**Background**

We are a start-up that inspects power lines and pipelines from farm tracks, where there is no runway. We need an electric fixed-wing drone that takes off and lands vertically. Our first customers are waiting, so units in their hands this season matter more than a perfect finish. We expect to need 25 aircraft a year.

**Goals**

- Carry up to 1.2 kg of payload. The first payload is our 0.5 kg day and thermal camera turret. It mounts on four M3 points at 108 × 48 mm and needs 12 V, 10 W and Ethernet.
- Give the camera a clear line of sight to 40° on every side of straight down.
- Cruise at 18 m/s for 45 minutes on one battery, after a vertical take-off and before a vertical landing.
- Let the crew swap a broken wingtip or tail surface on site with hand tools.
- Let one person cut all drive power from outside, without reaching through a propeller's disc.

**Constraints**

- Take-off mass up to 14 kg, span up to 3 m.
- Packed for the van, no piece is larger than 2.0 × 1.1 m in plan.
- It withstands 3 g in a pull-up and at touchdown, at full mass, and full control throw at 30 m/s.
- Propellers clear 50 mm grass on level ground.
- It flies in light rain.
- Each aircraft costs at most €10,000 to build, without the camera.
- The maker is a small shop for printed parts and light metalwork. Its powder printer takes pieces up to 330 × 250 × 200 mm. The shop doesn't cut or lay up composites, so such parts must arrive finished.

The designer's answer:

## What 14 kg asks for

At 14 kg the aircraft weighs 137 N, and a 3 g pull-up puts 412 N on the wing. I plan on 12.1 kg with the 0.5 kg camera, so a full 1.2 kg payload makes 12.8 kg.

Hover sets the battery's current and cruise sets its energy. Hover takes about 43 A at 43 V, or 1,850 W. Four fifths of a 15 Ah pack (516 Wh) would last 17 minutes that way. The aircraft must therefore hover briefly and fly on its wing.

## Lift and cruise kept apart

| Choice | Taken | Alternative, and why it loses |
|---|---|---|
| Rotors | Four fixed lift rotors, two cruise propellers | Tilting the lift rotors: their 150 mm pitch at 6,900 rpm advances 0.15 × 115 = 17 m/s, so they barely pull at 18 m/s |
| Cruise drive | Two tractors on the wing | One pusher: it would need the place where the tail boom leaves the pod |
| Tail | V-tail on one boom | Fin and tailplane: a third surface to print and to plug on |
| Span | 2.6 m, 0.77 m² | 2.2 m with the same end chords: 0.67 m² needs a lift coefficient of 1.04 at 14 kg and 18 m/s, against 0.89 |
| Wing skin | Printed sections on tubes | Moulded composite: lighter, but it needs moulds and a trade the shop lacks |

The cost aim decides the last row. A set of moulds spread over 25 aircraft a year would weigh on every one of them.

The lift rotors stand 493 mm ahead of the leading edge and 603 mm behind it, 856 mm apart across the aircraft. In plan, the rear discs clear the trailing edge by 603 − 222 − 352 = 29 mm. The 2.7 kg battery sits ahead of the wing and brings the balance point to an estimated 129 mm behind the leading edge.

## What each axis needs and gets

With that balance the rear pair carries (493 + 129) / 1,096 = 57% of the weight, or 39 N per rotor at 14 kg.

| Axis | Needs | Has |
|---|---|---|
| Rear lift rotor | 39 N, about 0.87 N m | 56 N, about 49 N on a spent battery; 0.81 N m continuous, 1.24 peak |
| Cruise propeller | 6 N, half of about 12 N drag | 29 N at rest; 200 mm pitch at 10,000 rpm advances 33 m/s |
| Aileron, ruddervator | about 0.2 N m at 30 m/s | 0.4 N m rated, 1.0 peak, through equal 20 mm arms |
| Camera roll, tilt | a balanced head | the turret's own motors, 0.04 N m rated |

All rotors are direct-drive outrunners on two ball bearings, with no gears to wear. Where a rotor's drive is screwed to a nylon housing, flanged steel sleeves take the screws' preload, because nylon would creep under it.

## A wing that comes apart

A 25 × 22 mm carbon tube crosses the pod and carries the bending. At the pod's side, 3 g gives 105 N m. Divided by a section modulus of 614 mm³, that is 170 MPa, and I allow 400 MPa for roll-wrapped tube. A 16 × 14 mm tube would see about 630 MPa.

The wing parts at 470 mm from the centre, where a 21.9 × 20 mm joiner slides 150 mm into the spar and sees 139 MPa. It parts again at 859 mm, where a 12 × 10 mm spar sees 125 MPa. The second seam lets a broken tip be changed with its aileron. One M3 screw locks each panel, and a keyed plug connects the servo as the panel slides home.

The printer sets the bonded joints. The 389 mm middle panel and the outer one, 426 mm without its tip cap, are each made in two lengths. The 352 mm root chord is longer than the room, so those sections lie tilted at 24.5° and take up about 327 mm.

## Lift arms and tail boom

Full thrust on a front arm gives 56 × 0.468 = 26 N m at its joint. Milled flanges clamp the tubes there and four M4 bolts join them, the lower two with about 470 N each. A dowel on one side or the other keeps a clockwise arm off an anticlockwise station.

The tube under the wing is aluminium, 25 × 22 mm. It needs two 15 mm cable holes and tapered ends, which the shop can cut in metal itself.

The tail boom is a 22 × 19 mm carbon tube. Full rudder at 30 m/s puts about 16 N m into it and twists it 3°. Flight tests must show that enough rudder is left; if not, the boom needs a thicker wall.

## Camera bay and ground clearance

The turret sits in a belly recess, with its lowest point 37 mm above the ground. It stows with its lenses turned up, since grass can enter the recess. The skids are shallow trays on 3 mm rubber.

The skids stand only about 120 mm wide under a 2.6 m wing. On them alone, a gust could lean the aircraft onto a wingtip and a running propeller into the grass. The front saddle cap under each lift rail is therefore printed with a 30 × 12 mm leg, which ends 4 mm above the ground. When the aircraft leans on it, the propeller's tip stays 59 mm up. The nearest tipping line moves from about 60 to 189 mm off the balance point.

With one side low, I put half the 3 g touchdown on one leg, 206 N, and half of that sideways. The leg then sees 24 MPa, about half of what printed PA12 bears, and the main spar 195 MPa. The two legs weigh 0.11 kg and add about 0.4 N of drag.

## Pieces and how they are made

| Pieces | Material | Process and what it asks |
|---|---|---|
| Pod, hatches, wing and tail sections, rails, nacelles, housings, tail hub, skids, legs | PA12 | Powder printing: 1 to 1.5 mm skins, ways out for powder, close-fitting bores reamed |
| Side frames, grilles, motor plates, shelf, covers | 6061-T6 | Laser-cut flat, no bends |
| Boom flanges | 6061-T6 | Milled in three set-ups |
| Rail tubes, tail pins | 6061-T6 | Sawn and turned; the tubes drilled in a jig |
| Battery tray, bulkheads | Plywood | Laser-cut |
| Gaskets, skid pads | Foam, EPDM | Laser-cut |
| Power board | FR4 | Six layers of heavy copper |
| Spars, arm tubes, tail boom, hinge rods | Carbon fibre | Bought cut and drilled |

At 25 aircraft a year no piece pays for a mould. One tail panel serves both sides, and two kinds of centre section make up both centre panels.

Motors, propellers, controllers, servos, battery, autopilot, radio and plugs are bought.

## Power and leads

At 43 V all six motors at their peak, with the electronics, draw 144 A. The battery gives 180 A and the main fuse is 150 A. Each motor has its own 30 A fuse, so one shorted controller leaves the autopilot alive. Among the 12, 7.4 and 5 V supplies, the lower the voltage, the wider the plug, so no lead can bring a higher voltage to the wrong unit.

Motor leads run inside the wing and arm tubes, and the tail servo leads run inside the boom. The antenna cables are taped along the outside of the boom.

## Assembly and service

1. Fit the power board, close the middle bay and add the camera. Then join the other bays and add skids and side frames.
2. Pass the spars through, then bond on the centre sections and rails. Screw on the nacelles.
3. Build the lift arms and outer wings on the bench and fit them.
4. Fix the boom in its socket, slide on the antennas, bond the tail hub and plug in the tail panels.
5. Fit the battery, hatches and propellers. The arming plug goes in last.

In the field each lift arm comes off with four bolts, each middle or outer wing panel with one screw and each tail panel with two thumbscrews.

## Check against the brief

| Target | Verdict |
|---|---|
| Payload 1.2 kg | Bay rated for it; flight at that load to be tested |
| Camera mount and supply | Met: four M3 points at 108 × 48 mm; 12 V × 3 A = 36 W for the camera's 10 W and the radio's 6 W; Ethernet lead to the radio |
| View 40° | Missed aft: from the head's centre the view is open past 40°, but both lenses sit off it. Looking forwards, both are clear to 40° over their full width, through a window 124 mm long; the edge of a 100 mm one would stop one lens at 38°. Looking aft, the other meets the turret's own drum at about 32°. For that lens's full width the turret's maker must cut the drum's slot 19 mm further back on the underside, and must check that what the drum houses leaves room for the cut |
| 45 min at 18 m/s | To be tested. 12.4 N × 18 m/s, legs included, at 50% efficiency is 446 W; with 30 W of electronics and 3 min of hover, about 53 min |
| 14 kg | 12.8 kg planned; to be weighed |
| Span 3 m | Met: 2.6 m |
| Packed 2.0 × 1.1 m | Met: pod with boom and centre wing, 1.76 × 0.97 m |
| 3 g | Spars at 195 MPa or less; skins, bonds and touchdown, on skids and on one leg, to be tested |
| Full throw at 30 m/s | Servos suffice by estimate; each tail rod takes at most half the boom's 16 N m, 8 N m / 33 mm³ = 240 MPa of the 400 allowed; hinges, horns and boom twist to be tested |
| Propellers over 50 mm grass | Met: lowest tip at 207 − 146 = 61 mm |
| Field swaps | Met: hex keys and thumbscrews |
| Power cut from outside | Met: arming plug on the right flank, over 90 mm behind the cruise discs and 603 − 222 − 159 = 222 mm ahead of the rear lift disc; the arm reaches in between them, under the wing |
| Light rain | To be tested; hatches have gaskets, but the cooling openings are open |
| €10,000 | Not costed. Mould-free printing, flat metal and shared pieces serve it; a priced parts list is due before release |
| 25 a year, the first this season | Not shown. No process needs a dedicated mould, but printer hours and delivery times must be worked out |

Weak spots, of which I accept only the last:

- At 14 kg the rear lift motors run just over their continuous torque, so hover must stay short. The motor's maker must say how long they bear it, and the autopilot must hold hover to that.
- Losing one lift rotor in hover loses the aircraft. To keep people from under it, the autopilot holds take-off, landing and the transitions to and from cruise inside a fence 200 m long along the wind, 20 m wide and 30 m high, with the take-off point in its middle. At 14 kg the cruise propellers need about 85 m to reach 18 m/s. A fall from 30 m lasts 2.5 s; at 18 m/s, with 8 m/s of wind behind it, it carries 26 × 2.5 = 65 m. Lift left on the wing can stretch that, so the ground is cleared of people for 100 m round the fence, and 8 m/s is the most wind to start in. Flights over empty ground must show that both transitions fit. I have yet to ask the buyer whether farm tracks offer that much clear ground, and whether losing an aircraft this way is bearable; if not, it needs more lift rotors.
- The belly is 2 mm off the ground and the antennas 16 and 35 mm, so all touch grass. If landings on grass damage them, the skids must be deeper.
- On its legs the aircraft tips at about 22 N m, against 7 N m on the skids alone. A strong gust can still do that; the wind in which it stands safely with propellers running is to be tested.
- Printed skins weigh about 0.77 m² × 2 × 1 mm × 1.01 g/cm³ = 1.6 kg, more than composite ones would.

The model that follows still lacks the cut in the turret's drum, which must be there before delivery. The fence must be set in the autopilot before the first flight near people.

design.py (build123d, millimetres) builds the pieces and their assembly, and ends with product, the parts list, where each made piece names the folder of its shop programs. Its other words: bodies: what moves as one, the first standing still; joins: how the copies of a body hold; joints: a tree, each at 0 in the pose drawn; holds_by: the pair that keeps a setting, or hand, or load; loops: pins that close a linkage; cables: drawn only; order: each copy with the way it comes from, and how far; show: about six seconds of the product at work; comes_out: pulls right out; yearly: how many are made in a year; spec: the ratings, loads, sizes and flows of such a product; drives: what moves each axis; tools: tool points with their payload; balances: it walks, flies, swims or balances. Part 1 of 5:

FILE: design.py
"""Twin-tractor VTOL quadplane with a V-tail. x forward from the wing's leading edge, y to the left wing, z up from the skids."""

import functools
import math

from build123d import *


SIDES = (1, -1)  # left, right

# Fastenings and fits
CLEAR = {2: 2.2, 3: 3.4, 4: 4.5}  # clearance holes
TAPPER_PILOT, TAPPER_CLEAR, TAPPER_BOSS = 2.4, 3.2, 7  # 2.9 thread-forming screws in nylon
INSERT_LONG, INSERT_BOSS = 6, 9
# Screws into metal go in with thread locker; those undone in the field (hatch, lock, flange and hub screws) have a nylon patch
BOND_GAP = 0.2  # on the diameter of a bonded or sliding tube
LEAD_IN, PEG_HOLE = 0.5, 4
PLUG_D, PLUG_LONG = 8, 10  # plugs that mate as a panel goes on
LEAD_PLUG, SERVO_PLUG, PLUG_NOSE = (16, 8, 12), (8, 4, 6), 5  # at the speed controllers and the servos: width, thickness, length
PUSH_FIT = 0.03  # plugs and motor sleeves are so much larger than their seats
# Every motor is screwed down on flanged metal sleeves, so that no preload passes through the nylon
MOUNT_T, SLEEVE_HOLE, SLEEVE_FLANGE = 3, 5, (9, 1)

# Wing
WING_Z, HALF_SPAN, ROOT_CHORD, TIP_CHORD = 207, 1300, 352, 182
CAMBER, THICKNESS, INCIDENCE, TRAILING_EDGE = 0.03, 0.12, 2.5, 1.2  # NACA 3412
SKIN, RIB, COLLAR, COLLAR_LONG = 1, 1, 1.3, 5
POD_HALF, FRAME_T = 75, 1.5
ROOT_Y, NACELLE_Y, BOOM_Y = POD_HALF + FRAME_T, 238, 428
RAIL_Y, TAPER_Y, SEAM_Y, AILERON_Y, CAP_Y = 2 * NACELLE_Y - ROOT_Y, 470, 859, 881, 1285
MIDDLE_JOINT, OUTER_JOINT = 660, 1075  # bonded joints, here and behind each nacelle, keep the sections within the printer
SERVO_RIB_X, SERVO_RIB_R = -76, 6
RIB_SCREW_X, RIB_FLOOR, WELL_D = (-87, -188), 3, 6.2  # two sunk screws hold a servo's rib, which slides off with the servo in it
AILERON_HINGE, AILERON_SPLIT, AILERON_LAST_LUG, END_GAP = 0.76, 1085, 1273, 1.5  # share of the chord; stations of its middle and outer hinges
# Carbon tubes: x, z, outside, bore, first and last station
MAIN_SPAR, REAR_SPAR = (-80, 4.5, 25, 22, -TAPER_Y, TAPER_Y), (-215, -1, 16, 14, -TAPER_Y, TAPER_Y)
MAIN_JOINER, REAR_JOINER = (*MAIN_SPAR[:2], 21.9, 20, 320, SEAM_Y - 0.4), (*REAR_SPAR[:2], 13.9, 12, 360, MIDDLE_JOINT)
OUTER_SPAR, OUTER_STAY = (-52, 3, 12, 10, 715, HALF_SPAN - 3), (-102, 1.5, 8, 6, 715, HALF_SPAN - 3)
# A middle panel is bonded to its joiners while these lie in the spars; slots for the second tube of each pair take up the printer's error
SLOTTED = {REAR_JOINER: 1.2, OUTER_STAY: 0.6}
FUNNEL, TUBE_CHAMFER = (4, 1.2), 0.6  # length and flare of the mouths of the outer panel's sleeves
CAP_MIDDLE, CAP_PIN_HOLE = (CAP_Y + HALF_SPAN) / 2, 3.1  # a tip cap is bonded, and two set screws pin it through the spars' walls
DUCTS = CRUISE_DUCT, FRONT_DUCT, REAR_DUCT, SERVO_DUCT = -48, -118, -148, -176  # cable ways through the ribs
RIB_HOLES = (-22, *DUCTS, -243, -265, -284)
LOCK_X, TONGUE_LONG, LOCK_REACH = REAR_DUCT, 17, 10  # a tongue and a screw hold each panel on
TONGUE_SIZE, TONGUE_RAMP = (11, 7.5), (2.5, 1)  # width and thickness; length and drop of the ramp that leads it under the screw's boss

# Tail
TAIL_X, TAIL_Z, DIHEDRAL = -1212, 147, 38
TAIL_ROOT, TAIL_TIP = 22, 460  # stations along a panel
TAIL_RIB, TAIL_JOINT = 66, 236  # the screwed joint of its servo rib, and a bonded one
TAIL_ROOT_CHORD, TAIL_TIP_CHORD, TAIL_SWEEP, TAIL_THICKNESS = 264, 153, 101, 0.10
TAIL_HINGE_X, TAIL_LINK_Y = (-208, -194), 56
RUDDER_ROOT, RUDDER_CAP, RUDDER_SPLIT, RUDDER_LAST_LUG = 27, 76, 244, 446
RUDDER_BEVEL = (-204, 54)  # x at the root, angle to the span
TAIL_PIN, TAIL_ROD = (-25, 0, 8, 0, 12, 48), (-108, 0, 7.95, 6, 5, 330)
TAIL_SOCKET, TAIL_SOCKET_BORE = ((TAIL_ROOT, 20, 18), (50, 14, 14)), 8  # the hub's reamed sockets reach into the panels: station, width, thickness
TAIL_RIB_SCREW_X, ROD_PLUG = (-36, -190), (5.9, 60)  # a solid plug backs the tail rod where its thumbscrew bears
PIN_NECK = (6, 5)  # diameter and width of the groove that the front thumbscrew enters
TAIL_LEAD, TAIL_DUCT = -48, -76  # the servo lead's way through the ribs and the hub
TAIL_HOLES = (TAIL_LEAD, TAIL_DUCT, -92, -126, -145, -163, -180)
HUB_X, HUB_FACE, HUB_WALL, HUB_CONE_X, THUMB_Y = (4, -134), 16, 1.3, -220, 17
TAIL_BOOM_X, TAIL_BOOM_D, TAIL_BOOM_BORE = (-297, -1265), 22, 19  # full rudder at 30 m/s, 16 N m, twists it 3 degrees
BOOM_BOLT_X, BOOM_BOLT_Z, BOOM_FLANGE, BOOM_PEG_Z, BOOM_STOP_T = -314, (-19, 16), (46, 3), 17, 2.5  # the socket that holds it in the pod
HUB_KEEL_Z, HUB_BOLT_X, HUB_NUT_Z, HUB_BOLT_HOLE = -16.5, -40, 17.5, 4.1  # the hub is bonded on the boom, and a bolt through both sets it upright

# Hinges and servo links, in a frame on the hinge line: x forward, y down, z outboard
ROD_D, ROD_WAY, LUG_D, LUG_LONG, LUG_PLAY = 2.95, 3.3, 7, 8, 0.4
ROD_BORE, HORN_BEARING = 3, (-6, 16)  # the bearings on both sides of each horn are reamed: 0.3 degrees of free play
REAMER_RUN = 1.5  # room for a reamer's lead at the end of a blind bore
ROD_LOCK_Y, ROD_START = (5.9, -6.3), (-11.5, -4)  # a set screw holds each rod, in the tip cap or the ruddervator
AILERON_LINK, RUDDER_LINK, ARM, ARM_Z = 54, 119, 20, (2, 5)
SERVO_X, SERVO_HALF, SERVO_Z = (-7.5, 22.5), 5, (6, 39)  # 30 x 10 x 33 wing servo
SERVO_LUG_X, SERVO_LUG_Z, SERVO_SCREW_X = (-13.5, 28.5), (10, 12), (-11, 26)
AILERON_THROW, RUDDER_THROW = 20, 25
DEFLECTIONS = (0, 0, 12, 0)

# Lift booms
TUBE_D, TUBE_BORE, RAIL_TUBE_WALL, BOOM_Z = 25, 23, 1.5, 176
FRONT_ROTOR_X, REAR_ROTOR_X = 493, -603
FRONT_JOINT_X, REAR_JOINT_X, PILOT = 25, -365, 12
RAIL_TUBE_LONG = FRONT_JOINT_X - REAR_JOINT_X + 2 * PILOT
CABLE_HOLE, RAIL_TUBE_HOLES = 15, [x - REAR_JOINT_X + PILOT for x in (FRONT_DUCT, REAR_DUCT)]
PYLON_HALF, PYLON_WALL, PYLON_DROP, PYLON_END_X = 23, 1.6, 13, -318
SADDLE_X, SADDLE_LONG, SADDLE_SCREW, SADDLE_EAR, SADDLE_GAP = (-43, -206), 58, (23, 17.5), 4, 0.8
LEG_SIZE, LEG_FOOT, LEG_ROOT, LEG_DRAIN_X = (30, 12), 4, ((14, -4), (5, -33)), 22  # section; height above the ground; half width and z where its root starts and ends
BOX_X = (SADDLE_X[1] + SADDLE_LONG / 2 + 1, SADDLE_X[0] - SADDLE_LONG / 2 - 1)
COVER_T, COVER_SCREWS, COVER_DRAIN_X = 1.5, ((-85, 18.5), (-124, -18.5), (-163, 18.5)), 40
FLANGE_SIZE, FLANGE_T, FLANGE_R, FLANGE_BOLTS = (46, 32), 6, 4, (36, 21)
RAIL_FLANGE_LONG, ARM_FLANGE_LONG, SLEEVE_D = 38, 44, 29.5
KEEL_HALF, KEEL_DEPTH, SLIT = 6, 24, 1.5
PINCH_Y, PINCH_Z, PINCH_SEAT, PINCH_SPOT = -18, 26, 5, 8
BORE_CHAMFER, CLAMP_BORE = 0.5, 25.05  # with room for the anodising
# As an arm goes on, the rail tube's tapered pilot enters first, then the dowel, then the plug's pins
PILOT_TAPER, PILOT_BORE, PILOT_DEPTH, TUBE_SEAT = (3, 0.7), 25.3, PILOT + 0.3, 14
DOWEL_D, DOWEL_LONG, DOWEL_HOLE, DOWEL_X = 3, 14, 3.3, 19  # on one side for clockwise rotors, on the other for anticlockwise ones
ARM_PLUG_LONG, ARM_SOCKET_LONG, CONTACT_FLOAT = 16, 27, 0.4
RAIL_KEY_Z, ARM_KEY_Z, KEY_SEAT, KEY_SPOT, KEY_HOLE = 10.5, 22, 14, 7, 3  # one screw keys each flange to its tube and holds the plug or socket inside
RAIL_TUBE_KEYS = (PILOT + RAIL_KEY_Z, RAIL_TUBE_LONG - PILOT - RAIL_KEY_Z)

# Lift housing, about the tube's centre under the motor, x away from the wing
CAN_D, CAN_Z, CAN_WALL, ROOF_T, ROOF_HOLE = 66, (-15, 26), 1.4, MOUNT_T, 42
BLOCK_X, BLOCK_HALF, SOCKET_X, CROSS_SLIT_X = (-45, 42), 21, -7, -33.5
SNOUT_X, SNOUT_HALF, SNOUT_Z = 56, 26, (-3, 26)
HOUSING_PINCH = (-39.5, 18)  # x, z
HOUSING_SCREW_X, HOUSING_SCREW_HOLE = -28, 3  # two sunk screws reach through the tube's wall and keep the motor upright
GRILLE_T, GRILLE_SCREWS, GRILLE_BAR = 1.5, (74, 33), 7
PLATE_D, PLATE_T, PLATE_SCREWS, PHASE_X = 62, 3, (28, 44), 21
LIFT_ESC_X, LIFT_ESC_HALF, LIFT_ESC_HIGH, PHASE_LOOP = (-1, 39), 12, 15, (50, 19.5)  # spare lead lets the grille down to unplug it
LIGHT_AT, LIGHT_D, LIGHT_HIGH = (-2, -20, -6), 14, 7
MOTOR_Z = CAN_Z[1] + PLATE_T

VOLTS, LIFT_AMPS, CRUISE_AMPS, LIFT_RPM_PER_VOLT, CRUISE_RPM_PER_VOLT = 43, 26, 18, 200, 240
LIFT_RPM, CRUISE_RPM, LIFT_THRUST = 6900, 10000, 56  # at the controllers' current limits; newtons
# Outrunners: bell diameter, bell from and to, top of the propeller seat, base diameter, bolt circle, teeth
LIFT_MOTOR, CRUISE_MOTOR = (66, 9, 30, 33, 48, 32, 24), (46, 8, 37, 41, 40, 25, 12)
SHAFT_D, BEARING_D, BEARING_WIDE = 6, 15, 5  # 696 ball bearings
LIFT_HUB, HUB_BOLTS, PROP_PLATE_T = (30, 7), 18, 2
CRUISE_HUB, CRUISE_SHAFT_LONG = (24, 12), 23
# Blades: pitch, then rows of radius, chord, thickness
LIFT_BLADE = (150, ((11, 14, 5), (22, 18, 4.8), (40, 31, 4.5), (60, 40, 4.2), (85, 42, 3.7), (120, 38, 3), (175, 27, 2), (208, 17, 1.4), (222, 7, 1)))
CRUISE_BLADE = (200, ((7, 11, 7), (16, 16, 6.5), (30, 27, 5.5), (48, 33, 4.5), (80, 30, 3.2), (115, 22, 2.2), (139, 13, 1.4), (146, 6, 1)))
LIFT_PHASE, CRUISE_PHASE = (-33, -80, -80, -150), (-8, 6)

# Nacelle, about the motor's axis at the leading edge
NOTCH_X, NOTCH_HALF, FIREWALL_X = -62, 27, (-22 - MOUNT_T, -22)
CUFF_HALF, CUFF_T, NACELLE_WALL = 39, 2.4, 1.5
NACELLE_ROWS = ((-22, 30, -33, 28), (-60, 30, -34, 30), (-78, 26, -28, 28))  # x, half width, bottom, top
NACELLE_SCREW, NACELLE_SEAT_Z = (-64, 34.5), (-18.5, 26)
NACELLE_SEAM_X, NACELLE_SEAM, CUFF_DRAIN = (-38, -68), (0.8, 0.4), (-43, 33.5)
CRUISE_ESC = (12, 44, 24)
FAIRING_WIDE, FAIRING_SIDE = 23, ((8, -3), (8, 16), (-18, 19), (-18, 0))

# Pod
LEDGE_Z, SHOULDER, BILGE = 139, 18, 2.5
POD_WALL, RING_T, RING_WIDE = 1.5, 2, 9  # skin, and the ring frames that end each bay
# Rows: x, half width of the hull, half width of the deck above the ledge, bottom, top
REAR_ROWS = ((-390, 51, 52, 78, 212), (-348, 65, POD_HALF, 25, 222), (-194, 74, POD_HALF, 25, 243))
MID_ROWS = (REAR_ROWS[-1], (-20, 74, POD_HALF, 25, 243), (10, 74, POD_HALF, 25, 232), (45, 71, POD_HALF, 25, 204), (62, 69, POD_HALF, 17, 200))
BATTERY_ROWS = (MID_ROWS[-1], (172, 60, POD_HALF, 17, 199), (205, 57, 62, 17, 196), (245, 54, 55, 17, 174))
# Nose and tail cone: x, half width, bottom, top
NOSE_ROWS = ((245, 54.5, 17, 174), (268, 51, 24, 161), (292, 45, 37, 146), (312, 37, 58, 129), (325, 29, 82, 115), (331, 24, 96, 108))
CONE_ROWS = ((-462, 21, 129, 178), (-425, 38, 113, 199), (-390, 51.5, 78, 212))
BELLY_Z = MID_ROWS[0][3]
LEDGE_FLANGE_Y, LEDGE_PEG_X = 63, (-178, -10)
# Skids: bottom, then top; each rear x, rear half width, front x, front half width
REAR_SKID, FRONT_SKID = ((-323, 57, -195, 58), (-346, 63, -195, 72)), ((63, 62, 226, 53), (63, 67, 244, 53.5))
PAD_T, SKID_WALL, REAR_SKID_RIBS = 3, 1.4, (-280, -238)
HATCH_X, HATCH_SIZE, HATCH_T, HATCH_LAND, HATCH_SCREWS = (-107, -271), (144, 112), 2, 12, ((134, 56), (52, 102))
HATCH_CLIP = 13  # one clipped corner lets a hatch, and the compass under it, seat one way only
GASKET_T, GASKET_GAP = 3, 2  # soft foam, squeezed by a third between hard stops
LID_Z, LID_END_X, LID_OPENING, LID_LAND = 178, 227, (144, 148, 86), 5  # opening: middle x, length, width
FINGER_X, FINGER_HALF = (-62, 26), 62  # the opening is wider here, for fingers beside the battery and round its plug
LATCH, LATCH_WIDE, LATCH_T = (116, 158), 16, 3
NOSE_SCREW, NOSE_TAB_Y = (237, 129), (39, 49)
FRAME_OUTLINE = ((-346, LEDGE_Z), (215, LEDGE_Z), (215, 165), (165, 177), (16, 177), (4, 213), (-20, 226), (-60, 235), (-130, 235), (-250, 219), (-346, 197))
FRAME_SLOTS = ((75, 158, 26, 16), (150, 153, 28, 7), (196, 153, 24, 14))  # x, z, length, height
FRAME_SCREWS = ((-300, 146), (-262, 184), (-232, 184), (-203, 184), (-88, 184), (-65, 184), (-35, 184), (18, 148), (97, 168), (160, 167))
DUCT_D, DUCT_BUSH = 18, 20.4
PANEL_X, PANEL_Z = (-234, -44), (103, 179)
PANEL_SCREWS = ((-229, 108), (-214, 99), (-160, 108), (-77, 99), (-51, 108), (-51, 170), (-227, 170))
PLUG_BLOCK_AT, PLUG_POLE, PLUG_WINDOW, PLUG_SCREW_X = (-118, 152), (27, 44, 13), (76, 22), 30
BLOCK_SIZE, CONTACT, CONTACT_PITCH = (42, 17, 22), (8, 16), 15  # the arming plug's socket; diameter and length of the main contacts
KEEL_Z, KEEL_WIDE = 2, (58, 61)  # the belly between the skids: its height, its half width at the rear and the front
BAY_X, BAY_HALF, BAY_Z = (-179, -167, 22, 51), 68, (17, 34)  # rear wall's foot and top, front corners and bow; rim and ceiling
SENSOR_X, SENSOR_WINDOW, BELLY_OPENING = -72, (124, 82), (146, 104)  # the window clears the lenses' full width at 40 degrees forwards
SURROUND_T, SURROUND_SCREWS = 1, (95, 120)
BEZEL_SCREWS = [(i * x, y) for i in SIDES for x, y in ((65.5, -47), (67, 0), (65.5, 47))]
TURRET_D, TURRET_Z, HEAD_X, HEAD_HALF, HEAD_GAP = 58, 66, 14, 18.5, 0.6
TRUNNION_D, ROLL_SHAFT_D, SENSOR_ROLL, SENSOR_TILT = 10, 20, 60, 225
VENT_SIZE, VENT_Z, INLET_X, OUTLET_X = (4, 30), 82, (-222, -236, -250), (-354, -364, -374)  # gills in the left flank air the radio's shelf

# Inside the pod
DECK_Z, DECK_END_X = (116, 117.6), 36
BOARD_AT, BOARD_SIZE, BOARD_R, BOARD_T, BOARD_SCREWS = (HATCH_X[0], 0, 126), (112, 84), 4, 1.6, (102, 74)
DRIVE_PLUG_X, DRIVE_PLUG_Y, DRIVE_PLUG_HIGH, DRIVE_PLUG_PITCH = (15, -11, -37), 35, 24, 7.2  # cruise, front lift, rear lift
TERMINAL_X, TERMINAL_Y, TERMINAL_HIGH, TERMINAL_PITCH = 46, 15, 9.4, 2.54
TERMINAL_HOLE, TERMINAL_PINS = 1.5, [((i - 1.5) * TERMINAL_PITCH, (j - 1.5) * TERMINAL_PITCH) for i in range(4) for j in range(4)]
RAIL_PLUG_X, RAIL_PLUG_Y, RAIL_PLUG_HIGH = -50, (-21, -7, 7, 22), 10  # sensor, radio, servos, autopilot
PAYLOAD_WAYS, SERVO_RAIL_WAYS, AUTOPILOT_WAYS = 2, 4, 5  # 12 V, 7.4 V, 5 V: each plug is too wide for the sockets of a higher voltage
XH_PITCH, XH_END, XH_DEEP = 2.5, 2.45, 5.8  # JST XH: pitch, body beyond each end pin, body across the row
SOCKET_AT, SOCKET_SIZE, SOCKET_Z, SOCKET_SCREW_X = (120, -53, LEDGE_Z + POD_WALL), (32, 14), (-20, 7.5), 21  # beside the battery, under its hatch
SHROUD_WALL, SHROUD_PLAY, SHROUD_KEY, CONTACT_SUNK = 1, 0.2, 4, 3  # the battery's plug enters a keyed shroud; the contacts of both halves lie below their mouths
SHROUD_DEEP = CONTACT[1] + CONTACT_SUNK
BATTERY_PLUG_HIGH, MAIN_LEAD_D, MAIN_LEAD_Z, LEAD_SLOT = 22, 6.5, 126, (16, 9)  # 8 AWG
DAMPER_D, DAMPER_HIGH, DAMPER_STUD = 10, 10, 6
SENSOR_TOP, SENSOR_SCREWS = 101, (108, 48)
BATTERY_SIZE, TRAY_Z, TRAY_T, STRAP_X, STRAP_WIDE = (140, 78, 140), 23, 3, (-48, 48), 20
HANDLE_SIZE, HANDLE_T = (16, 72, 25), 3
STOP_AT, STOP_T, STOP_Z, RAMP = BATTERY_SIZE[0] / 2 + 1, 3, 50, (5, 9)  # floor frames with stops, whose ramps lead the battery in from all four sides
FRONT_WINDOW = ((34, LID_Z - 6), 36)  # in the frame behind the battery: bottom and top, half width
SHELF_X, SHELF_HALF, SHELF_Z, SHELF_T = (-320, -200), 56, 104, 2  # the radio's heat sink: 6 W warm it by 15 K in flight and 25 K at rest
AUTOPILOT_X, AUTOPILOT_SCREWS, CARRIER_SIZE, MODULE_SCREWS = -241, (28, 82), (44, 94, 12), (26, 26)
RADIO_AT, RADIO_SIZE, RADIO_SCREWS, RECEIVER_AT = (-295, 0), (40, 56, 16), (30, 46), (-295, 42)
BULKHEAD_T, BULKHEADS = 4, ((-326, 58, 108, 200), (REAR_ROWS[0][0] + RING_T, 40, 116, 190))  # rear face, half width, bottom, top
BULKHEAD_PEG, BULKHEAD_BORE = 4.5, 22.6  # from the edge; only the socket and the tail cone set the boom's line
COAX_D, RADIO_PORT_X, RADIO_PORT_Y = 3, 12, 15
COAX_WAY = ((-316, 36, 168), (-338, 36, 172), (-378, 72, 199), (-408, 62, 205), (-449, 37, 188), (-478, 22, 175))  # out of the rear bay and round the cone
GROMMET_HOLE, GROMMET_LONG, GROMMET_AT = 9, 10, 0.77  # the hole passes an SMA plug; share of the way's second leg
GNSS_X, GNSS_SIZE = -22, (44, 44, 12)
PITOT_X, AIRSPEED_AT, SWITCH_AT = -28, (-28, 40), (-118, 85)  # the safety switch lies well behind the cruise propellers
PITOT_MAST, PITOT_STEM, HOSE_Y, AIRSPEED_SIZE = 36, (8, 8), 2.2, (20, 18, 8)
LEAD_HOLE = (-178, -21, 18)  # x, y, diameter

# Antennas: ring x, then x, y and z of the top of the antenna
ANTENNAS = ((-640, -631, 24, 110), (-838, -827, -27, 129))
ANTENNA_BASE, ANTENNA_ROD, HOLDER_LONG, HOLDER_T, SEAT_D, STRUT_T = (22, 44), (17, 50), 12, 4, 16, 8
SMA_D, SMA_STUD, SMA_NUT, SMA_GRIP, SMA_PLUG_LONG = 6.35, 12, (8, 2), 4.5, 14  # SMA, 1/4-36 UNS: 6 of the stud stay free for the plug
BAND_X, BAND_WIDE = (-548, -672, -745), 19  # the cables lie straight between the bands
COAX_OFF = TAIL_BOOM_D / 2 + COAX_D / 2 + 0.2

HERE, ADD, CUT = Location(), Mode.ADD, Mode.SUBTRACT
X, Y, Z = Vector(1, 0, 0), Vector(0, 1, 0), Vector(0, 0, 1)
FAR = 500


# ---------------------------------------------------------------- features


def aim(point, way, x_dir=None):
    """A place at a point, with its z along a way. A screw's place is under its head, z toward the driver."""
    return Location(Plane(origin=point, z_dir=way, x_dir=x_dir))


ALONG_X = aim((0, 0, 0), X)


def both(half):
    return -half, half


def corners(size):
    return [(i * size[0] / 2, j * size[1] / 2) for i in SIDES for j in SIDES]


def ring_of(diameter, count, start=45):
    return [Pos((X * diameter / 2).rotate(Axis.Z, start + 360 * k / count)) for k in range(count)]


def block(x, y, z, *places, mode=ADD):
    """A box between two values on each axis, at each place."""
    middle = Pos(sum(x) / 2, sum(y) / 2, sum(z) / 2)
    with Locations(*[place * middle for place in places or [HERE]]):
        Box(*(abs(b - a) for a, b in (x, y, z)), mode=mode)


def barrel(d, z, *places, mode=ADD):
    with Locations(*[place * Pos(0, 0, sum(z) / 2) for place in places or [HERE]]):
        Cylinder(d / 2, abs(z[1] - z[0]), mode=mode)


def bore(d, z, *places):
    barrel(d, z, *places, mode=CUT)


def slab(size, r, z, place=HERE, mode=ADD):
    """A rectangle with round corners, between two heights."""
    with BuildSketch(Plane(place).offset(z[0])) as outline:
        RectangleRounded(*size, r)
    extrude(outline.sketch, amount=z[1] - z[0], mode=mode)


def prism(points, y, mode=ADD):
    """A side view (x, z), between two values of y."""
    with BuildSketch(Plane.XZ.offset(-y[0])) as outline:
        Polygon(*points, align=None)
    extrude(outline.sketch, amount=y[1] - y[0], dir=Y, mode=mode)


def insert_holes(size, *places, long=INSERT_LONG):
    bore(size + 1, (-long - 1.5, 0), *places)


def lead_in(d, *mouths):
    """Chamfers the mouths of bores; z points out of each."""
    with Locations(*[mouth * Pos(0, 0, 0.1 - LEAD_IN / 2) for mouth in mouths]):
        Cone(d / 2 - 0.2, d / 2 + LEAD_IN + 0.2, LEAD_IN + 0.4, mode=CUT)


def pegs(long, *places):
    """Tapered pegs for holes of PEG_HOLE."""
    with Locations(*[place * Pos(0, 0, long / 2) for place in places]):
        Cone(PEG_HOLE / 2 - 0.1, PEG_HOLE / 2 - 0.5, long)


def nut_pocket(across, place):
    with BuildSketch(Plane(place)) as pocket:
        RegularPolygon((across + 0.3) / 2, 6, major_radius=False)
    extrude(pocket.sketch, amount=20, mode=CUT)


def framed(part, place):
    """The part as seen from a place of its own."""
    with BuildPart() as piece:
        add(part.moved(place.inverse()))
    return piece.part


def mirrored(part):
    with BuildPart() as piece:
        add(mirror(part, about=Plane.XZ, mode=Mode.PRIVATE))
    return piece.part


# ---------------------------------------------------------------- flying surfaces


class Surface:
    """A ruled wing or tail panel: y along the span, the leading edge of its root at x = 0."""

    def __init__(self, stations, chords, sweep, camber, thickness, incidence, holes, hinge_x, link, link_y, gap):
        self.stations, self.chords, self.sweep, self.holes = stations, chords, sweep, holes
        self.link, self.link_y, self.gap = link, link_y, gap
        self.camber, self.thickness, self.slope = camber, thickness, math.tan(math.radians(incidence))
        root, tip = (self.mid(y, x) for y, x in zip(stations, hinge_x))
        self.axis = (tip - root).normalized()
        self.pivot = root + self.axis * ((link_y - root.Y) / self.axis.Y)
        ahead = self.mid(link_y, self.pivot.X + link) - self.pivot
        self.ahead = (ahead - self.axis * ahead.dot(self.axis)).normalized()
        self.hinge = aim(self.pivot, self.axis, self.ahead)

    def share(self, y):
        return max(0, (y - self.stations[0]) / (self.stations[1] - self.stations[0]))

    def lead(self, y):
        return -self.sweep * self.share(y)

    def chord(self, y):
        return self.chords[0] + (self.chords[1] - self.chords[0]) * self.share(y)

    def mid(self, y, x):
        u = (self.lead(y) - x) / self.chord(y)
        return Vector(x, y, self.camber * self.chord(y) * (1 - ((u - 0.4) / (0.4 if u < 0.4 else 0.6)) ** 2) + x * self.slope)

    def half(self, y, x):
        """Half the thickness, by the NACA four-digit rule."""
        u = min(max((self.lead(y) - x) / self.chord(y), 0), 1.01)
        return 5 * self.thickness * self.chord(y) * (0.2969 * u**0.5 - 0.126 * u - 0.3516 * u**2 + 0.2843 * u**3 - 0.1036 * u**4) + u * TRAILING_EDGE / 2

    def along(self, y):
        """How far along the hinge line a station lies."""
        return (y - self.link_y) / self.axis.Y

    def outline(self, y, wall):
        def skin(t):
            x = self.lead(y) - t * t * self.chord(y)
            return self.mid(y, x) + Z * math.copysign(self.half(y, x), t)

        end, points = math.sqrt(1 - 9 * max(wall, 0) / self.chord(y)), []
        for k in range(-10, 11):
            way = (skin(end * k / 10 + 0.001) - skin(end * k / 10 - 0.001)).normalized()
            points.append(skin(end * k / 10) + way.cross(Y) * wall)
        return Wire([Edge.make_spline(points, parameters=list(range(21))), Edge.make_line(points[-1], points[0])])

    def body(self, y0, y1, wall=0):
        return Solid.make_loft([self.outline(y0, wall), self.outline(y1, wall)], ruled=True)


WING = Surface((TAPER_Y, HALF_SPAN), (ROOT_CHORD, TIP_CHORD), 0, CAMBER, THICKNESS, INCIDENCE, RIB_HOLES,
               (-AILERON_HINGE * ROOT_CHORD, -AILERON_HINGE * TIP_CHORD), AILERON_LINK, AILERON_Y, 9.5)
TAIL = Surface((TAIL_ROOT, TAIL_TIP), (TAIL_ROOT_CHORD, TAIL_TIP_CHORD), TAIL_SWEEP, 0, TAIL_THICKNESS, 0, TAIL_HOLES, TAIL_HINGE_X, RUDDER_LINK, TAIL_LINK_Y, 8)
WING_AT = Pos(0, 0, WING_Z)
TAIL_AT = Pos(TAIL_X, 0, TAIL_Z)
PANEL_TURNS = (Rot(DIHEDRAL, 0, 0), Rot(180 - DIHEDRAL, 0, 0))  # one panel serves both sides, so its link lies outside on the left and inside on the right
SLANT = Rot(0, -24.5, 0)  # a section with the full root chord lies on the diagonal of the printer's room


def spar_line(spar):
    return aim((spar[0], 0, spar[1]), Y, X)


def tube_way(spar, more, span, slots=None):
    """Takes away a spar's section, larger by so much and drawn out fore and aft if it is among the slots."""
    d, give = spar[2] + more, (slots or {}).get(spar)
    with BuildSketch(Plane(spar_line(spar)).offset(span[0])) as section:
        if give:
            SlotCenterToCenter(give, d)
        else:
            Circle(d / 2)
    extrude(section.sketch, amount=span[1] - span[0], mode=CUT)


def ribs(s, y0, y1, bays, spars, hinged=False, shut=(), long=COLLAR_LONG, slots=None):
    """Leaves ribs with lightening holes and spar collars standing in a room. shut: (station, x) of holes that are left out."""
    for k in range(bays + 1):
        y = y0 + (y1 - y0) * k / bays
        span = (y - 2, y + RIB) if k == 0 else (y - RIB, y + 2) if k == bays else (y - RIB / 2, y + RIB / 2)
        here = [spar for spar in spars if spar[4] <= y <= spar[5] + 3]
        last = s.pivot.X + s.axis.X * s.along(y) + s.gap + 2.5 if hinged else s.lead(y) - s.chord(y)
        with BuildSketch(Plane.XZ.offset(-span[0])) as plate:
            Rectangle(2 * FAR, FAR)
            for x in s.holes:
                r = 0.6 * s.half(y, x)
                free = all(abs(x - spar[0]) > r + spar[2] / 2 + COLLAR + 0.5 for spar in here)
                if free and r > 2.5 and last < x - r and x + r < s.lead(y) - 6 and (y, x) not in shut and (y, None) not in shut:
                    with Locations((x, s.mid(y, x).Z)):
                        Circle(r, mode=CUT)
        extrude(plate.sketch, amount=span[1] - span[0], dir=Y, mode=CUT)
        for spar in here:
            tube_way(spar, 2 * COLLAR, (y - long * (1 if k == bays else 0.5), y + long * (1 if k == 0 else 0.5)), slots)


def spar_bores(*spars, slots=None):
    for spar in spars:
        tube_way(spar, BOND_GAP, (spar[4] - 0.5, spar[5] + 0.5), slots)


def behind(s, u, mode=CUT):
    """Takes away what lies behind a plane that stands u ahead of the hinge line."""
    block((-FAR, u), both(FAR), both(FAR), s.hinge, mode=mode)


def hinge_lugs(s, *stations):
    for y in stations:
        span = (s.along(y) - LUG_LONG / 2, s.along(y) + LUG_LONG / 2)
        block((0, s.gap + 0.5), both(LUG_D / 2), span, s.hinge)
        barrel(LUG_D, span, s.hinge)
        bore(ROD_BORE if y == RUDDER_CAP else ROD_WAY, span, s.hinge)


def lock_screw(y, way):
    """The screw that holds a panel on the tongue that leaves station y."""
    return Pos(LOCK_X, y + way * LOCK_REACH, WING.mid(y, LOCK_X).Z + 9)


def lock_insert(y, way):
    return lock_screw(y, way) * Pos(0, 0, -6)


def lock_tongue(y, way):
    root, tip, (wide, thick), (ramp, drop) = -LOCK_REACH - RIB / 2, TONGUE_LONG - LOCK_REACH, TONGUE_SIZE, TONGUE_RAMP
    with BuildSketch(Plane(lock_insert(y, way) * aim((0, 0, 0), X * way, Y * way)).offset(-wide / 2)) as side:
        Polygon((root, -thick), (tip, -thick), (tip, -drop), (tip - ramp, 0), (root, 0), align=None)
    extrude(side.sketch, amount=wide, dir=X * way)
    bore(4, (-8, 0), lock_insert(y, way))


def lock_hole(y, way):
    bore(CLEAR[3], (-7, 0), lock_screw(y, way))
    bore(6.2, (0, 30), lock_screw(y, way))


WING_PLUGS = {y: aim(WING.mid(y, SERVO_DUCT), Y, X) for y in (TAPER_Y, SEAM_Y)}
TAIL_PLUG = aim((TAIL_DUCT, TAIL_ROOT, 0), Y, X)


def plug_boss(*places):
    bore(PLUG_D + 2 * COLLAR, both(PLUG_LONG - 3), *places)


def plug_seat(*places):
    bore(PLUG_D + BOND_GAP, both(PLUG_LONG), *places)


def servo_seat(s):
    """The wall that a servo's lugs are screwed to, with a way for its arm."""
    at = s.hinge * Pos(s.link, 0, 0)
    span = (SERVO_LUG_X[0] - 2, SERVO_LUG_X[1] + 2)
    block(span, both(7.2), (ARM_Z[1] + 0.6, SERVO_LUG_Z[0]), at)
    block((SERVO_LUG_X[0] - 0.5, SERVO_LUG_X[1] + 0.5), both(SERVO_HALF + 0.4), (SERVO_LUG_Z[0], 30), at, mode=CUT)
    block((SERVO_X[0] - 0.2, SERVO_X[1] + 0.2), both(SERVO_HALF + 0.2), (ARM_Z[1], 30), at, mode=CUT)
    block(both(7), (0, 30), (ARM_Z[0], 30), at, mode=CUT)
    block(both(13), (0, 30), (ARM_Z[0] - 0.8, ARM_Z[1] + 0.6), at, mode=CUT)
    bore(1.8, (ARM_Z[1], SERVO_LUG_Z[0]), *[at * Pos(x, 0, 0) for x in SERVO_SCREW_X])


def servo_wall(s):
    block((s.link + SERVO_LUG_X[0] - 2, s.link + SERVO_LUG_X[1] + 2), both(30), (ARM_Z[1] + 0.6, SERVO_LUG_Z[0]), s.hinge, mode=CUT)


def servo_window(s, y, x):
    """The opening in a panel's root rib that takes the servo and its lead."""
    flat = Vector(s.ahead.X, 0, s.ahead.Z).normalized()
    block(x, both(7.6), (-1, 8), aim(Vector(s.pivot.X, y, s.pivot.Z), Y, flat), mode=CUT)


WING_RIB_SCREWS = [aim(WING.mid(AILERON_Y, x) - Y * RIB_FLOOR, -Y, X) for x in RIB_SCREW_X]
TAIL_RIB_SCREWS = [aim((x, TAIL_RIB - RIB_FLOOR, 0), -Y, X) for x in TAIL_RIB_SCREW_X]


def well_sleeves(screws):
    bore(WELL_D + 2 * RIB, (-RIB_FLOOR - 1, 50), *screws)


def wells(screws):
    bore(TAPPER_CLEAR, (-RIB_FLOOR, 0), *screws)
    bore(WELL_D, (0, 50), *screws)


NACELLE_SCREWS = [aim((NACELLE_SCREW[0], side * NACELLE_SCREW[1], z), Z * z, X) for z in NACELLE_SEAT_Z for side in SIDES]


@functools.cache
def centre_section():
    """Half a centre panel, from the nacelle's axis toward +y."""
    long, spars = RAIL_Y - NACELLE_Y, (MAIN_SPAR, REAR_SPAR)
    screws = [place for place in NACELLE_SCREWS if place.position.Y > 0]
    with BuildPart() as room:
        add(WING.body(-1, long + 1, SKIN))
        ribs(WING, 0, long, 2, spars, shut=[(0, x) for x in RIB_HOLES[:2]])
        block((NOTCH_X - 1.2, 9), (-2, NOTCH_HALF + 1.2), both(40), mode=CUT)
        bore(TAPPER_BOSS, (-12, 0), *screws)
    with BuildPart() as piece:
        add(WING.body(0, long))
        add(room.part, mode=CUT)
        block((NOTCH_X, 9), (-2, NOTCH_HALF), both(40), mode=CUT)
        bore(20, (0, NOTCH_HALF + 2), aim(WING.mid(0, CRUISE_DUCT), Y))
        bore(TAPPER_PILOT, (-11, 0), *screws)
        spar_bores(*spars)
    return piece.part


def make_centre_section_port():
    return framed(centre_section(), SLANT)


def make_centre_section_starboard():
    return mirrored(make_centre_section_port())


RAIL_AT = Pos(0, BOOM_Y, BOOM_Z - WING_Z)  # the tube's axis, seen from the wing
SADDLE_SCREWS = [aim((x, y, -SADDLE_GAP / 2 - SADDLE_EAR), -Z, X) for x, y in corners((2 * SADDLE_SCREW[0], 2 * SADDLE_SCREW[1]))]
SADDLE_INSERTS = [Pos(x, 0, SADDLE_GAP + SADDLE_EAR) * place for x in SADDLE_X for place in SADDLE_SCREWS]
BOX_SCREWS = [aim((x, y, -PYLON_DROP - COVER_T), -Z, X) for x, y in COVER_SCREWS]


@functools.cache
def make_left_rail():
    """The wing rib that carries a lift boom, with its pylon and saddles."""
    wall, spars, inner = 1.2, (MAIN_SPAR, REAR_SPAR), both(PYLON_HALF - PYLON_WALL)
    front, rear, seat, top = SADDLE_X[0] + SADDLE_LONG / 2 + 1, SADDLE_X[1] - SADDLE_LONG / 2 - 1, SADDLE_GAP / 2, WING_Z - BOOM_Z - 10
    with BuildPart() as pylon:
        prism([(front, top + 4), (front, seat), (BOX_X[1], seat), (BOX_X[1], -PYLON_DROP), (BOX_X[0], -PYLON_DROP), (BOX_X[0], seat),
               (rear, seat), (PYLON_END_X, 14), (PYLON_END_X, top)], both(PYLON_HALF))
    with BuildPart() as room:
        add(WING.body(RAIL_Y - 1, TAPER_Y - 0.5, wall))
        add(WING.body(TAPER_Y - 0.5, TAPER_Y + 0.01, wall))
        ribs(WING, RAIL_Y, TAPER_Y, 1, spars, shut=[(TAPER_Y, x) for x in (FRONT_DUCT, LOCK_X, SERVO_DUCT)], long=50)
        plug_boss(WING_PLUGS[TAPER_Y])
        for x in SADDLE_X:
            block(both(SADDLE_SCREW[0] - 6), inner, (seat + PYLON_WALL, top + 2), RAIL_AT * Pos(x, 0, 0))
        block((rear - 36, rear), inner, (9, top + 0.5), RAIL_AT)
        block((BOX_X[0] + PYLON_WALL, BOX_X[1] - PYLON_WALL), inner, (-PYLON_DROP - 1, top), RAIL_AT)
        for x in (x + k * SADDLE_SCREW[0] for x in SADDLE_X for k in SIDES):  # posts carry the saddles into the upper skin
            block(both(3), (PYLON_HALF - 4, PYLON_HALF), (0, 70), *[RAIL_AT * Pos(x, 0, 0) * Rot(0, 0, turn) for turn in (0, 180)], mode=CUT)
        bore(TAPPER_BOSS, (-13, 1), *[RAIL_AT * place for place in BOX_SCREWS])
    with BuildPart() as piece:
        add(WING.body(RAIL_Y, TAPER_Y))
        add(pylon.part.moved(RAIL_AT))
        add(room.part, mode=CUT)
        bore(TUBE_D, both(FAR), RAIL_AT * ALONG_X)
        block((BOX_X[0] - 0.5, BOX_X[1] + 0.5), both(TUBE_D / 2 + 0.1), (-PYLON_DROP - 1, seat), RAIL_AT, mode=CUT)
        spouts = [RAIL_AT * Pos(x, 0, TUBE_D / 2 + 0.2) for x in (FRONT_DUCT, REAR_DUCT)]  # they line the tube's cable holes and key it
        block(both(CABLE_HOLE / 2 + 2), both(PYLON_HALF - 0.5), (0, PYLON_WALL), *spouts)
        barrel(CABLE_HOLE - 0.4, (-4.5, 0), *spouts)
        bore(CABLE_HOLE - 2.4, both(5), *spouts)
        insert_holes(3, *[RAIL_AT * place for place in SADDLE_INSERTS])
        bore(TAPPER_PILOT, (-11.5, 0), *[RAIL_AT * place for place in BOX_SCREWS])
        lock_tongue(TAPER_Y, 1)
        plug_seat(WING_PLUGS[TAPER_Y])
        spar_bores(*spars)
    return framed(piece.part, Pos(0, BOOM_Y, 0) * SLANT)


def make_right_rail():
    return mirrored(make_left_rail())


def middle_section(y0, y1, spars, lock, skin=SKIN, sleeves=()):
    """sleeves: the outer panel's tubes, which are guided from a funnel at the seam to their ends."""
    with BuildPart() as room:
        add(WING.body(y0 - 0.01, y1 + 0.01, skin))
        ribs(WING, y0, y1, 3, [*spars, *sleeves], shut=[(lock[0], SERVO_DUCT)], slots=SLOTTED)
        for spar in sleeves:
            tube_way(spar, 2 * COLLAR, (spar[4] + 4, y1), SLOTTED)
            tube_way(spar, 2 * (COLLAR + FUNNEL[1]), (y1 - COLLAR_LONG, y1), SLOTTED)
        plug_boss(WING_PLUGS[lock[0]])
        bore(INSERT_BOSS, (-6, 30), lock_screw(*lock))
    with BuildPart() as piece:
        add(WING.body(y0, y1))
        add(room.part, mode=CUT)
        lock_hole(*lock)
        plug_seat(WING_PLUGS[lock[0]])
        spar_bores(*spars, *sleeves, slots=SLOTTED)
        for spar in sleeves:
            with Locations(spar_line(spar) * Pos(0, 0, y1 - FUNNEL[0] / 2)):
                Cone(spar[2] / 2, spar[2] / 2 + BOND_GAP + FUNNEL[1], FUNNEL[0], mode=CUT)
    return piece.part


@functools.cache
def make_left_middle_root():
    return framed(middle_section(TAPER_Y, MIDDLE_JOINT, (MAIN_JOINER, REAR_JOINER), (TAPER_Y, 1), 1.2), Pos(0, TAPER_Y, 0) * SLANT)


def make_right_middle_root():
    return mirrored(make_left_middle_root())


@functools.cache
def make_left_middle_tip():
    return framed(middle_section(MIDDLE_JOINT, SEAM_Y, [MAIN_JOINER], (SEAM_Y, -1), sleeves=(OUTER_SPAR, OUTER_STAY)), Pos(0, MIDDLE_JOINT, 0))


def make_right_middle_tip():
    return mirrored(make_left_middle_tip())


def servo_rib_plan(more, mode):
    slab((FAR, FAR), SERVO_RIB_R, both(40), Pos(SERVO_RIB_X + more - FAR / 2, AILERON_Y - FAR / 2, 0), mode)


@functools.cache
def make_left_servo_rib():
    with BuildPart() as room:
        add(WING.body(SEAM_Y - 0.01, AILERON_Y + 0.01, 1.2))
        ribs(WING, SEAM_Y, AILERON_Y, 1, [OUTER_STAY], shut=[(y, x) for y in (SEAM_Y, AILERON_Y) for x in (LOCK_X, FRONT_DUCT)] + [(SEAM_Y, SERVO_DUCT)])
        plug_boss(WING_PLUGS[SEAM_Y])
        block((SERVO_RIB_X - 1.2, 9), (SEAM_Y - 2, AILERON_Y + 2), both(40), mode=CUT)
        block((SERVO_RIB_X - SERVO_RIB_R, 9), (AILERON_Y - SERVO_RIB_R, AILERON_Y + 2), both(40), mode=CUT)
        bore(LUG_D, (-30, 2), WING.hinge)
        servo_wall(WING)
        well_sleeves(WING_RIB_SCREWS)
    with BuildPart() as piece:
        add(WING.body(SEAM_Y, AILERON_Y))
        add(room.part, mode=CUT)
        servo_rib_plan(0, Mode.INTERSECT)
        servo_seat(WING)
        wells(WING_RIB_SCREWS)
        bore(ROD_BORE, (ROD_START[0] - REAMER_RUN, 2), WING.hinge)
        bore(2, (-30, 0), WING.hinge)  # for a wire that pushes the rod out
        lock_tongue(SEAM_Y, -1)
        plug_seat(WING_PLUGS[SEAM_Y])
        spar_bores(OUTER_STAY)
    return framed(piece.part, Pos(0, SEAM_Y, 0))


def make_right_servo_rib():
    return mirrored(make_left_servo_rib())


@functools.cache
def make_left_outer_root():
    spars = (OUTER_SPAR, OUTER_STAY)
    with BuildPart() as room:
        add(WING.body(SEAM_Y + RIB, OUTER_JOINT + 0.01, SKIN))
        ribs(WING, AILERON_Y + 2, OUTER_JOINT, 3, spars, hinged=True, shut=[(AILERON_Y + 2, x) for x in (FRONT_DUCT, REAR_DUCT, SERVO_DUCT)])
        block((-FAR, SERVO_RIB_X + 1.2), (SEAM_Y - 2, AILERON_Y + 1.5), both(40), mode=CUT)
        bore(OUTER_SPAR[2] + 2 * COLLAR, (SEAM_Y, AILERON_Y + 1), spar_line(OUTER_SPAR))
        bore(TAPPER_BOSS, (-12.5, 0), *WING_RIB_SCREWS)
        behind(WING, WING.gap + SKIN)
    with BuildPart() as piece:
        add(WING.body(SEAM_Y, OUTER_JOINT))
        add(room.part, mode=CUT)
        servo_rib_plan(0.1, CUT)
        behind(WING, WING.gap)
        servo_window(WING, AILERON_Y, (20, 90))
        bore(TAPPER_PILOT, (-11, 0), *WING_RIB_SCREWS)
        spar_bores(*spars)
    return framed(piece.part, Pos(0, SEAM_Y, 0))


def make_right_outer_root():
    return mirrored(make_left_outer_root())


@functools.cache
def make_left_outer_tip():
    spars = (OUTER_SPAR, OUTER_STAY)
    with BuildPart() as room:
        add(WING.body(OUTER_JOINT - 0.01, CAP_Y + 0.01, SKIN))
        ribs(WING, OUTER_JOINT, CAP_Y, 3, spars, hinged=True)
        behind(WING, WING.gap + SKIN)
    with BuildPart() as piece:
        add(WING.body(OUTER_JOINT, CAP_Y))
        add(room.part, mode=CUT)
        behind(WING, WING.gap)
        hinge_lugs(WING, AILERON_SPLIT, AILERON_LAST_LUG)
        spar_bores(*spars)
    return framed(piece.part, Pos(0, OUTER_JOINT, 0))


def make_right_outer_tip():
    return mirrored(make_left_outer_tip())


CAP_INSERTS = [aim((spar[0], CAP_MIDDLE, spar[1] - spar[2] / 2 - 4.6), -Z, X) for spar in (OUTER_SPAR, OUTER_STAY)]
AILERON_LOCK = WING.hinge * aim((0, ROD_LOCK_Y[0], WING.along(CAP_MIDDLE)), Y, X)
RUDDER_LOCK = TAIL.hinge * aim((0, ROD_LOCK_Y[1], sum(ARM_Z) / 2), -Y, X)


def set_screw_holes(*places):
    bore(4, (-4, 6), *places)
    bore(CLEAR[3], (-5.8, 0), *places)


@functools.cache
def make_left_tip_cap():
    spars = (OUTER_SPAR, OUTER_STAY)
    with BuildPart() as room:
        add(WING.body(CAP_Y - 0.01, HALF_SPAN - 1.2, 1.2))
        for spar in spars:
            block((spar[0] - spar[2] / 2 - 2, spar[0] + spar[2] / 2 + 2), (CAP_Y - 1, HALF_SPAN), both(40), mode=CUT)
        behind(WING, INSERT_BOSS / 2)
    with BuildPart() as piece:
        add(WING.body(CAP_Y, HALF_SPAN))
        add(room.part, mode=CUT)
        spar_bores(*spars)
        set_screw_holes(*CAP_INSERTS, AILERON_LOCK)
        bore(ROD_WAY, (0, FAR), WING.hinge)
    return framed(piece.part, Pos(0, CAP_Y, 0))


def make_right_tip_cap():
    return mirrored(make_left_tip_cap())

def flap_body(s, y0, y1, wall):
    """What lies behind the hinge line, with a round nose about it."""

    def section(y):
        hinge, end = s.pivot.X + s.axis.X * s.along(y), s.lead(y) - s.chord(y) + 9 * wall
        top, bottom = ([s.mid(y, x) + Z * side * (s.half(y, x) - wall) for x in (hinge + (end - hinge) * k / 3 for k in range(4))] for side in SIDES)
        nose = Edge.make_three_point_arc(bottom[0], s.mid(y, hinge) + X * (s.half(y, hinge) - wall), top[0])
        return Wire([Edge.make_spline(top, parameters=[0, 1, 2, 3]), Edge.make_line(top[-1], bottom[-1]), Edge.make_spline(bottom[::-1], parameters=[0, 1, 2, 3]), nose])

    return Solid.make_loft([section(y0), section(y1)], ruled=True)


def flap(s, y0, y1, lugs, open_y, horn=False, bevel=None, lock=None):
    """A length of aileron or ruddervator. Its powder leaves by the bonded end at open_y."""
    with BuildPart() as room:
        add(flap_body(s, y0 + 2, y1 - 2, SKIN))
        block(both(FAR), ((y0 + y1 - RIB) / 2, (y0 + y1 + RIB) / 2), both(40), mode=CUT)
        for y in lugs:
            block((-LUG_D / 2 - 2, 20), both(20), (s.along(y) - LUG_LONG / 2 - 4, s.along(y) + LUG_LONG / 2 + 4), s.hinge, mode=CUT)
        if horn:
            block((-18, 20), both(20), (ARM_Z[0] - 3, ARM_Z[1] + 1), s.hinge, mode=CUT)
            bore(LUG_D, HORN_BEARING, s.hinge)
        if bevel:
            block((-FAR, 1.2), both(FAR), both(40), bevel, mode=CUT)
        if lock:
            bore(INSERT_BOSS, (-14, 2), lock)
    with BuildPart() as piece:
        add(flap_body(s, y0, y1, 0))
        add(room.part, mode=CUT)
        if bevel:
            block((-FAR, 0), both(FAR), both(40), bevel, mode=CUT)
        for y in lugs:
            notch = LUG_LONG / 2 + LUG_PLAY
            block((-LUG_D / 2 - 0.8, 20), both(20), (s.along(y) - notch, s.along(y) + notch), s.hinge, mode=CUT)
        inside = (y0 + y1) / 2 + math.copysign(6, (y0 + y1) / 2 - open_y)
        bore(5, sorted((s.along(inside), s.along(open_y) + math.copysign(4, open_y - inside))), s.hinge * Pos(-12, 0, 0))
        if horn:
            with BuildSketch(Plane(s.hinge).offset(ARM_Z[0])) as side:
                Polygon((-16, 2), (3.5, 2), (3.5, ARM), (-3.5, ARM), align=None)
                with Locations((0, ARM)):
                    Circle(3.5)
                    Circle(CLEAR[2] / 2, mode=CUT)
            extrude(side.sketch, amount=ARM_Z[1] - ARM_Z[0], dir=s.axis)
        if lock:
            set_screw_holes(lock)
        for span in ((-FAR, HORN_BEARING[0]), (HORN_BEARING[1], FAR)):
            bore(ROD_WAY, span, s.hinge)
        bore(ROD_BORE if horn else ROD_WAY, HORN_BEARING, s.hinge)
    return framed(piece.part, Pos(s.pivot.X, y0, 0))


@functools.cache
def make_left_aileron_root():
    return flap(WING, AILERON_Y + END_GAP, AILERON_SPLIT, [AILERON_SPLIT], AILERON_SPLIT, horn=True)


def make_right_aileron_root():
    return mirrored(make_left_aileron_root())


@functools.cache
def make_left_aileron_tip():
    return flap(WING, AILERON_SPLIT, CAP_Y - END_GAP, [AILERON_SPLIT, AILERON_LAST_LUG], AILERON_SPLIT)


def make_right_aileron_tip():
    return mirrored(make_left_aileron_tip())


def make_root_fairing():
    with BuildPart() as piece:
        prism(FAIRING_SIDE, both(FAIRING_WIDE / 2))
        add(WING.body(-FAIRING_WIDE, FAIRING_WIDE, -0.05), mode=CUT)
    return piece.part


def tail_socket(more=0):
    """The tapered socket of a tail rod, larger by so much all round."""
    wires = []
    for (y, wide, thick), beyond in zip(TAIL_SOCKET, (-1, more)):
        with BuildSketch(Plane(spar_line(TAIL_ROD)).offset(y + beyond)) as section:
            RectangleRounded(wide + 2 * more, thick + 2 * more, 4 + more)
        wires.append(section.sketch.wire())
    return Solid.make_loft(wires, ruled=True)


def make_tail_root_rib():
    spars = (TAIL_PIN, TAIL_ROD)
    shut = [(TAIL_ROOT, TAIL_HOLES[3]), *[(y, x) for y in (TAIL_ROOT, TAIL_RIB) for x in TAIL_HOLES[1:3]]]
    with BuildPart() as room:
        add(TAIL.body(TAIL_ROOT - 0.01, TAIL_RIB + 0.01, 1))
        ribs(TAIL, TAIL_ROOT, TAIL_RIB, 1, spars, hinged=True, shut=shut, long=12)
        plug_boss(TAIL_PLUG)
        bore(TAIL_PIN[2] + 2 * COLLAR, (TAIL_ROOT, TAIL_PIN[5] + 2), spar_line(TAIL_PIN))
        behind(TAIL, TAIL.gap + 1)
        servo_wall(TAIL)
        well_sleeves(TAIL_RIB_SCREWS)
    with BuildPart() as piece:
        add(TAIL.body(TAIL_ROOT, TAIL_RIB))
        add(room.part, mode=CUT)
        behind(TAIL, TAIL.gap)
        servo_seat(TAIL)
        wells(TAIL_RIB_SCREWS)
        plug_seat(TAIL_PLUG)
        add(tail_socket(0.4), mode=CUT)
        spar_bores(*spars)
    return framed(piece.part, Pos(0, TAIL_ROOT, 0))


def tail_section(y0, y1, lugs, shut):
    with BuildPart() as room:
        add(TAIL.body(y0 - 0.01, y1 + 0.01, SKIN))
        ribs(TAIL, y0, y1, 3, [TAIL_ROD], hinged=True, shut=shut)
        if y0 == TAIL_RIB:
            bore(TAPPER_BOSS, (-12.5, 0), *TAIL_RIB_SCREWS)
        behind(TAIL, TAIL.gap + SKIN)
    with BuildPart() as piece:
        add(TAIL.body(y0, y1))
        add(room.part, mode=CUT)
        behind(TAIL, TAIL.gap)
        hinge_lugs(TAIL, *lugs)
        if y0 == TAIL_RIB:
            servo_window(TAIL, TAIL_RIB, (RUDDER_LINK - 13.5, RUDDER_LINK + 36))
            bore(TAPPER_PILOT, (-11, 0), *TAIL_RIB_SCREWS)
        spar_bores(TAIL_ROD)
    return framed(piece.part, Pos(0, y0, 0))


def make_tail_panel_root():
    return tail_section(TAIL_RIB, TAIL_JOINT, [RUDDER_CAP], [(TAIL_RIB, x) for x in TAIL_HOLES[1:3]])


def make_tail_panel_tip():
    return tail_section(TAIL_JOINT, TAIL_TIP, [RUDDER_SPLIT, RUDDER_LAST_LUG], [(TAIL_TIP, None)])


def make_tail_pin():
    """It keeps a panel from turning on its rod, and a thumbscrew in its groove keeps the panel on the hub."""
    d, neck, long = TAIL_PIN[2], THUMB_Y - TAIL_PIN[4], TAIL_PIN[5] - TAIL_PIN[4]
    with BuildPart() as piece:
        barrel(d, (0, long))
        chamfer(piece.edges().sort_by(Axis.Z)[0], LEAD_IN)
        bore(d + 1, [neck + z for z in both(PIN_NECK[1] / 2)])
        barrel(PIN_NECK[0], (0, long))
    return piece.part


def make_ruddervator_cap():
    """The bevelled root of a ruddervator, which carries its horn."""
    bevel = Pos(RUDDER_BEVEL[0], RUDDER_ROOT, 0) * Rot(0, 0, RUDDER_BEVEL[1])
    return flap(TAIL, RUDDER_ROOT, RUDDER_CAP, [RUDDER_CAP], RUDDER_CAP, horn=True, bevel=bevel, lock=RUDDER_LOCK)


def make_ruddervator_root():
    return flap(TAIL, RUDDER_CAP, RUDDER_SPLIT, [RUDDER_CAP, RUDDER_SPLIT], RUDDER_SPLIT)


def make_ruddervator_tip():
    return flap(TAIL, RUDDER_SPLIT, TAIL_TIP, [RUDDER_SPLIT, RUDDER_LAST_LUG], RUDDER_SPLIT)


# ---------------------------------------------------------------- tail hub and antenna holders

EAR_HALF, EAR_Z = 5.5, 18  # the ears of a slit collar, for an M3 x 16 screw


def collar_screw(place):
    """place: on the tube's axis, x along it, z toward the slit."""
    return place * aim((0, -EAR_HALF, EAR_Z), -Y, X)


def collar_nut(place):
    return place * aim((0, EAR_HALF, EAR_Z), Y, X)


def slit_collar(place, long):
    barrel(TAIL_BOOM_D + 5, both(long / 2), place * ALONG_X)
    block(both(long / 2), both(EAR_HALF), (0, EAR_Z + 4.5), place)
    block(both(long / 2 + 0.5), both(SLIT / 2), (0, EAR_Z + 5), place, mode=CUT)
    bore(CLEAR[3], (-2 * EAR_HALF, 0), collar_screw(place))


HUB_COLLAR = Pos(HUB_X[0] + 7, 0, 0) * Rot(180, 0, 0)
HUB_BOLT, HUB_NUT = aim((HUB_BOLT_X, 0, HUB_KEEL_Z), -Z, X), Pos(HUB_BOLT_X, 0, HUB_NUT_Z)
THUMB_INSERTS = [turn * aim((spar[0], THUMB_Y, -side * HUB_FACE), Z * -side, X) for turn, side in zip(PANEL_TURNS, SIDES) for spar in (TAIL_PIN, TAIL_ROD)]


def hub_section(x, face, wall=0):
    """Six sides: two for the panels' roots, two for the thumbscrews, a back and a keel."""
    turned = lambda s, n: Vector(0, s, n).rotate(Axis.X, DIHEDRAL)
    root, side, keel = TAIL_ROOT - wall, face - wall, HUB_KEEL_Z + wall
    low = turned((keel + side * math.cos(math.radians(DIHEDRAL))) / math.sin(math.radians(DIHEDRAL)), -side)
    half = [(p.Y, p.Z) for p in (low, turned(root, -side), turned(root, 13 - wall))]
    with BuildSketch(Plane.YZ.offset(x)) as section:
        Polygon(*half, *[(-y, z) for y, z in reversed(half)], align=None)
    return section.sketch
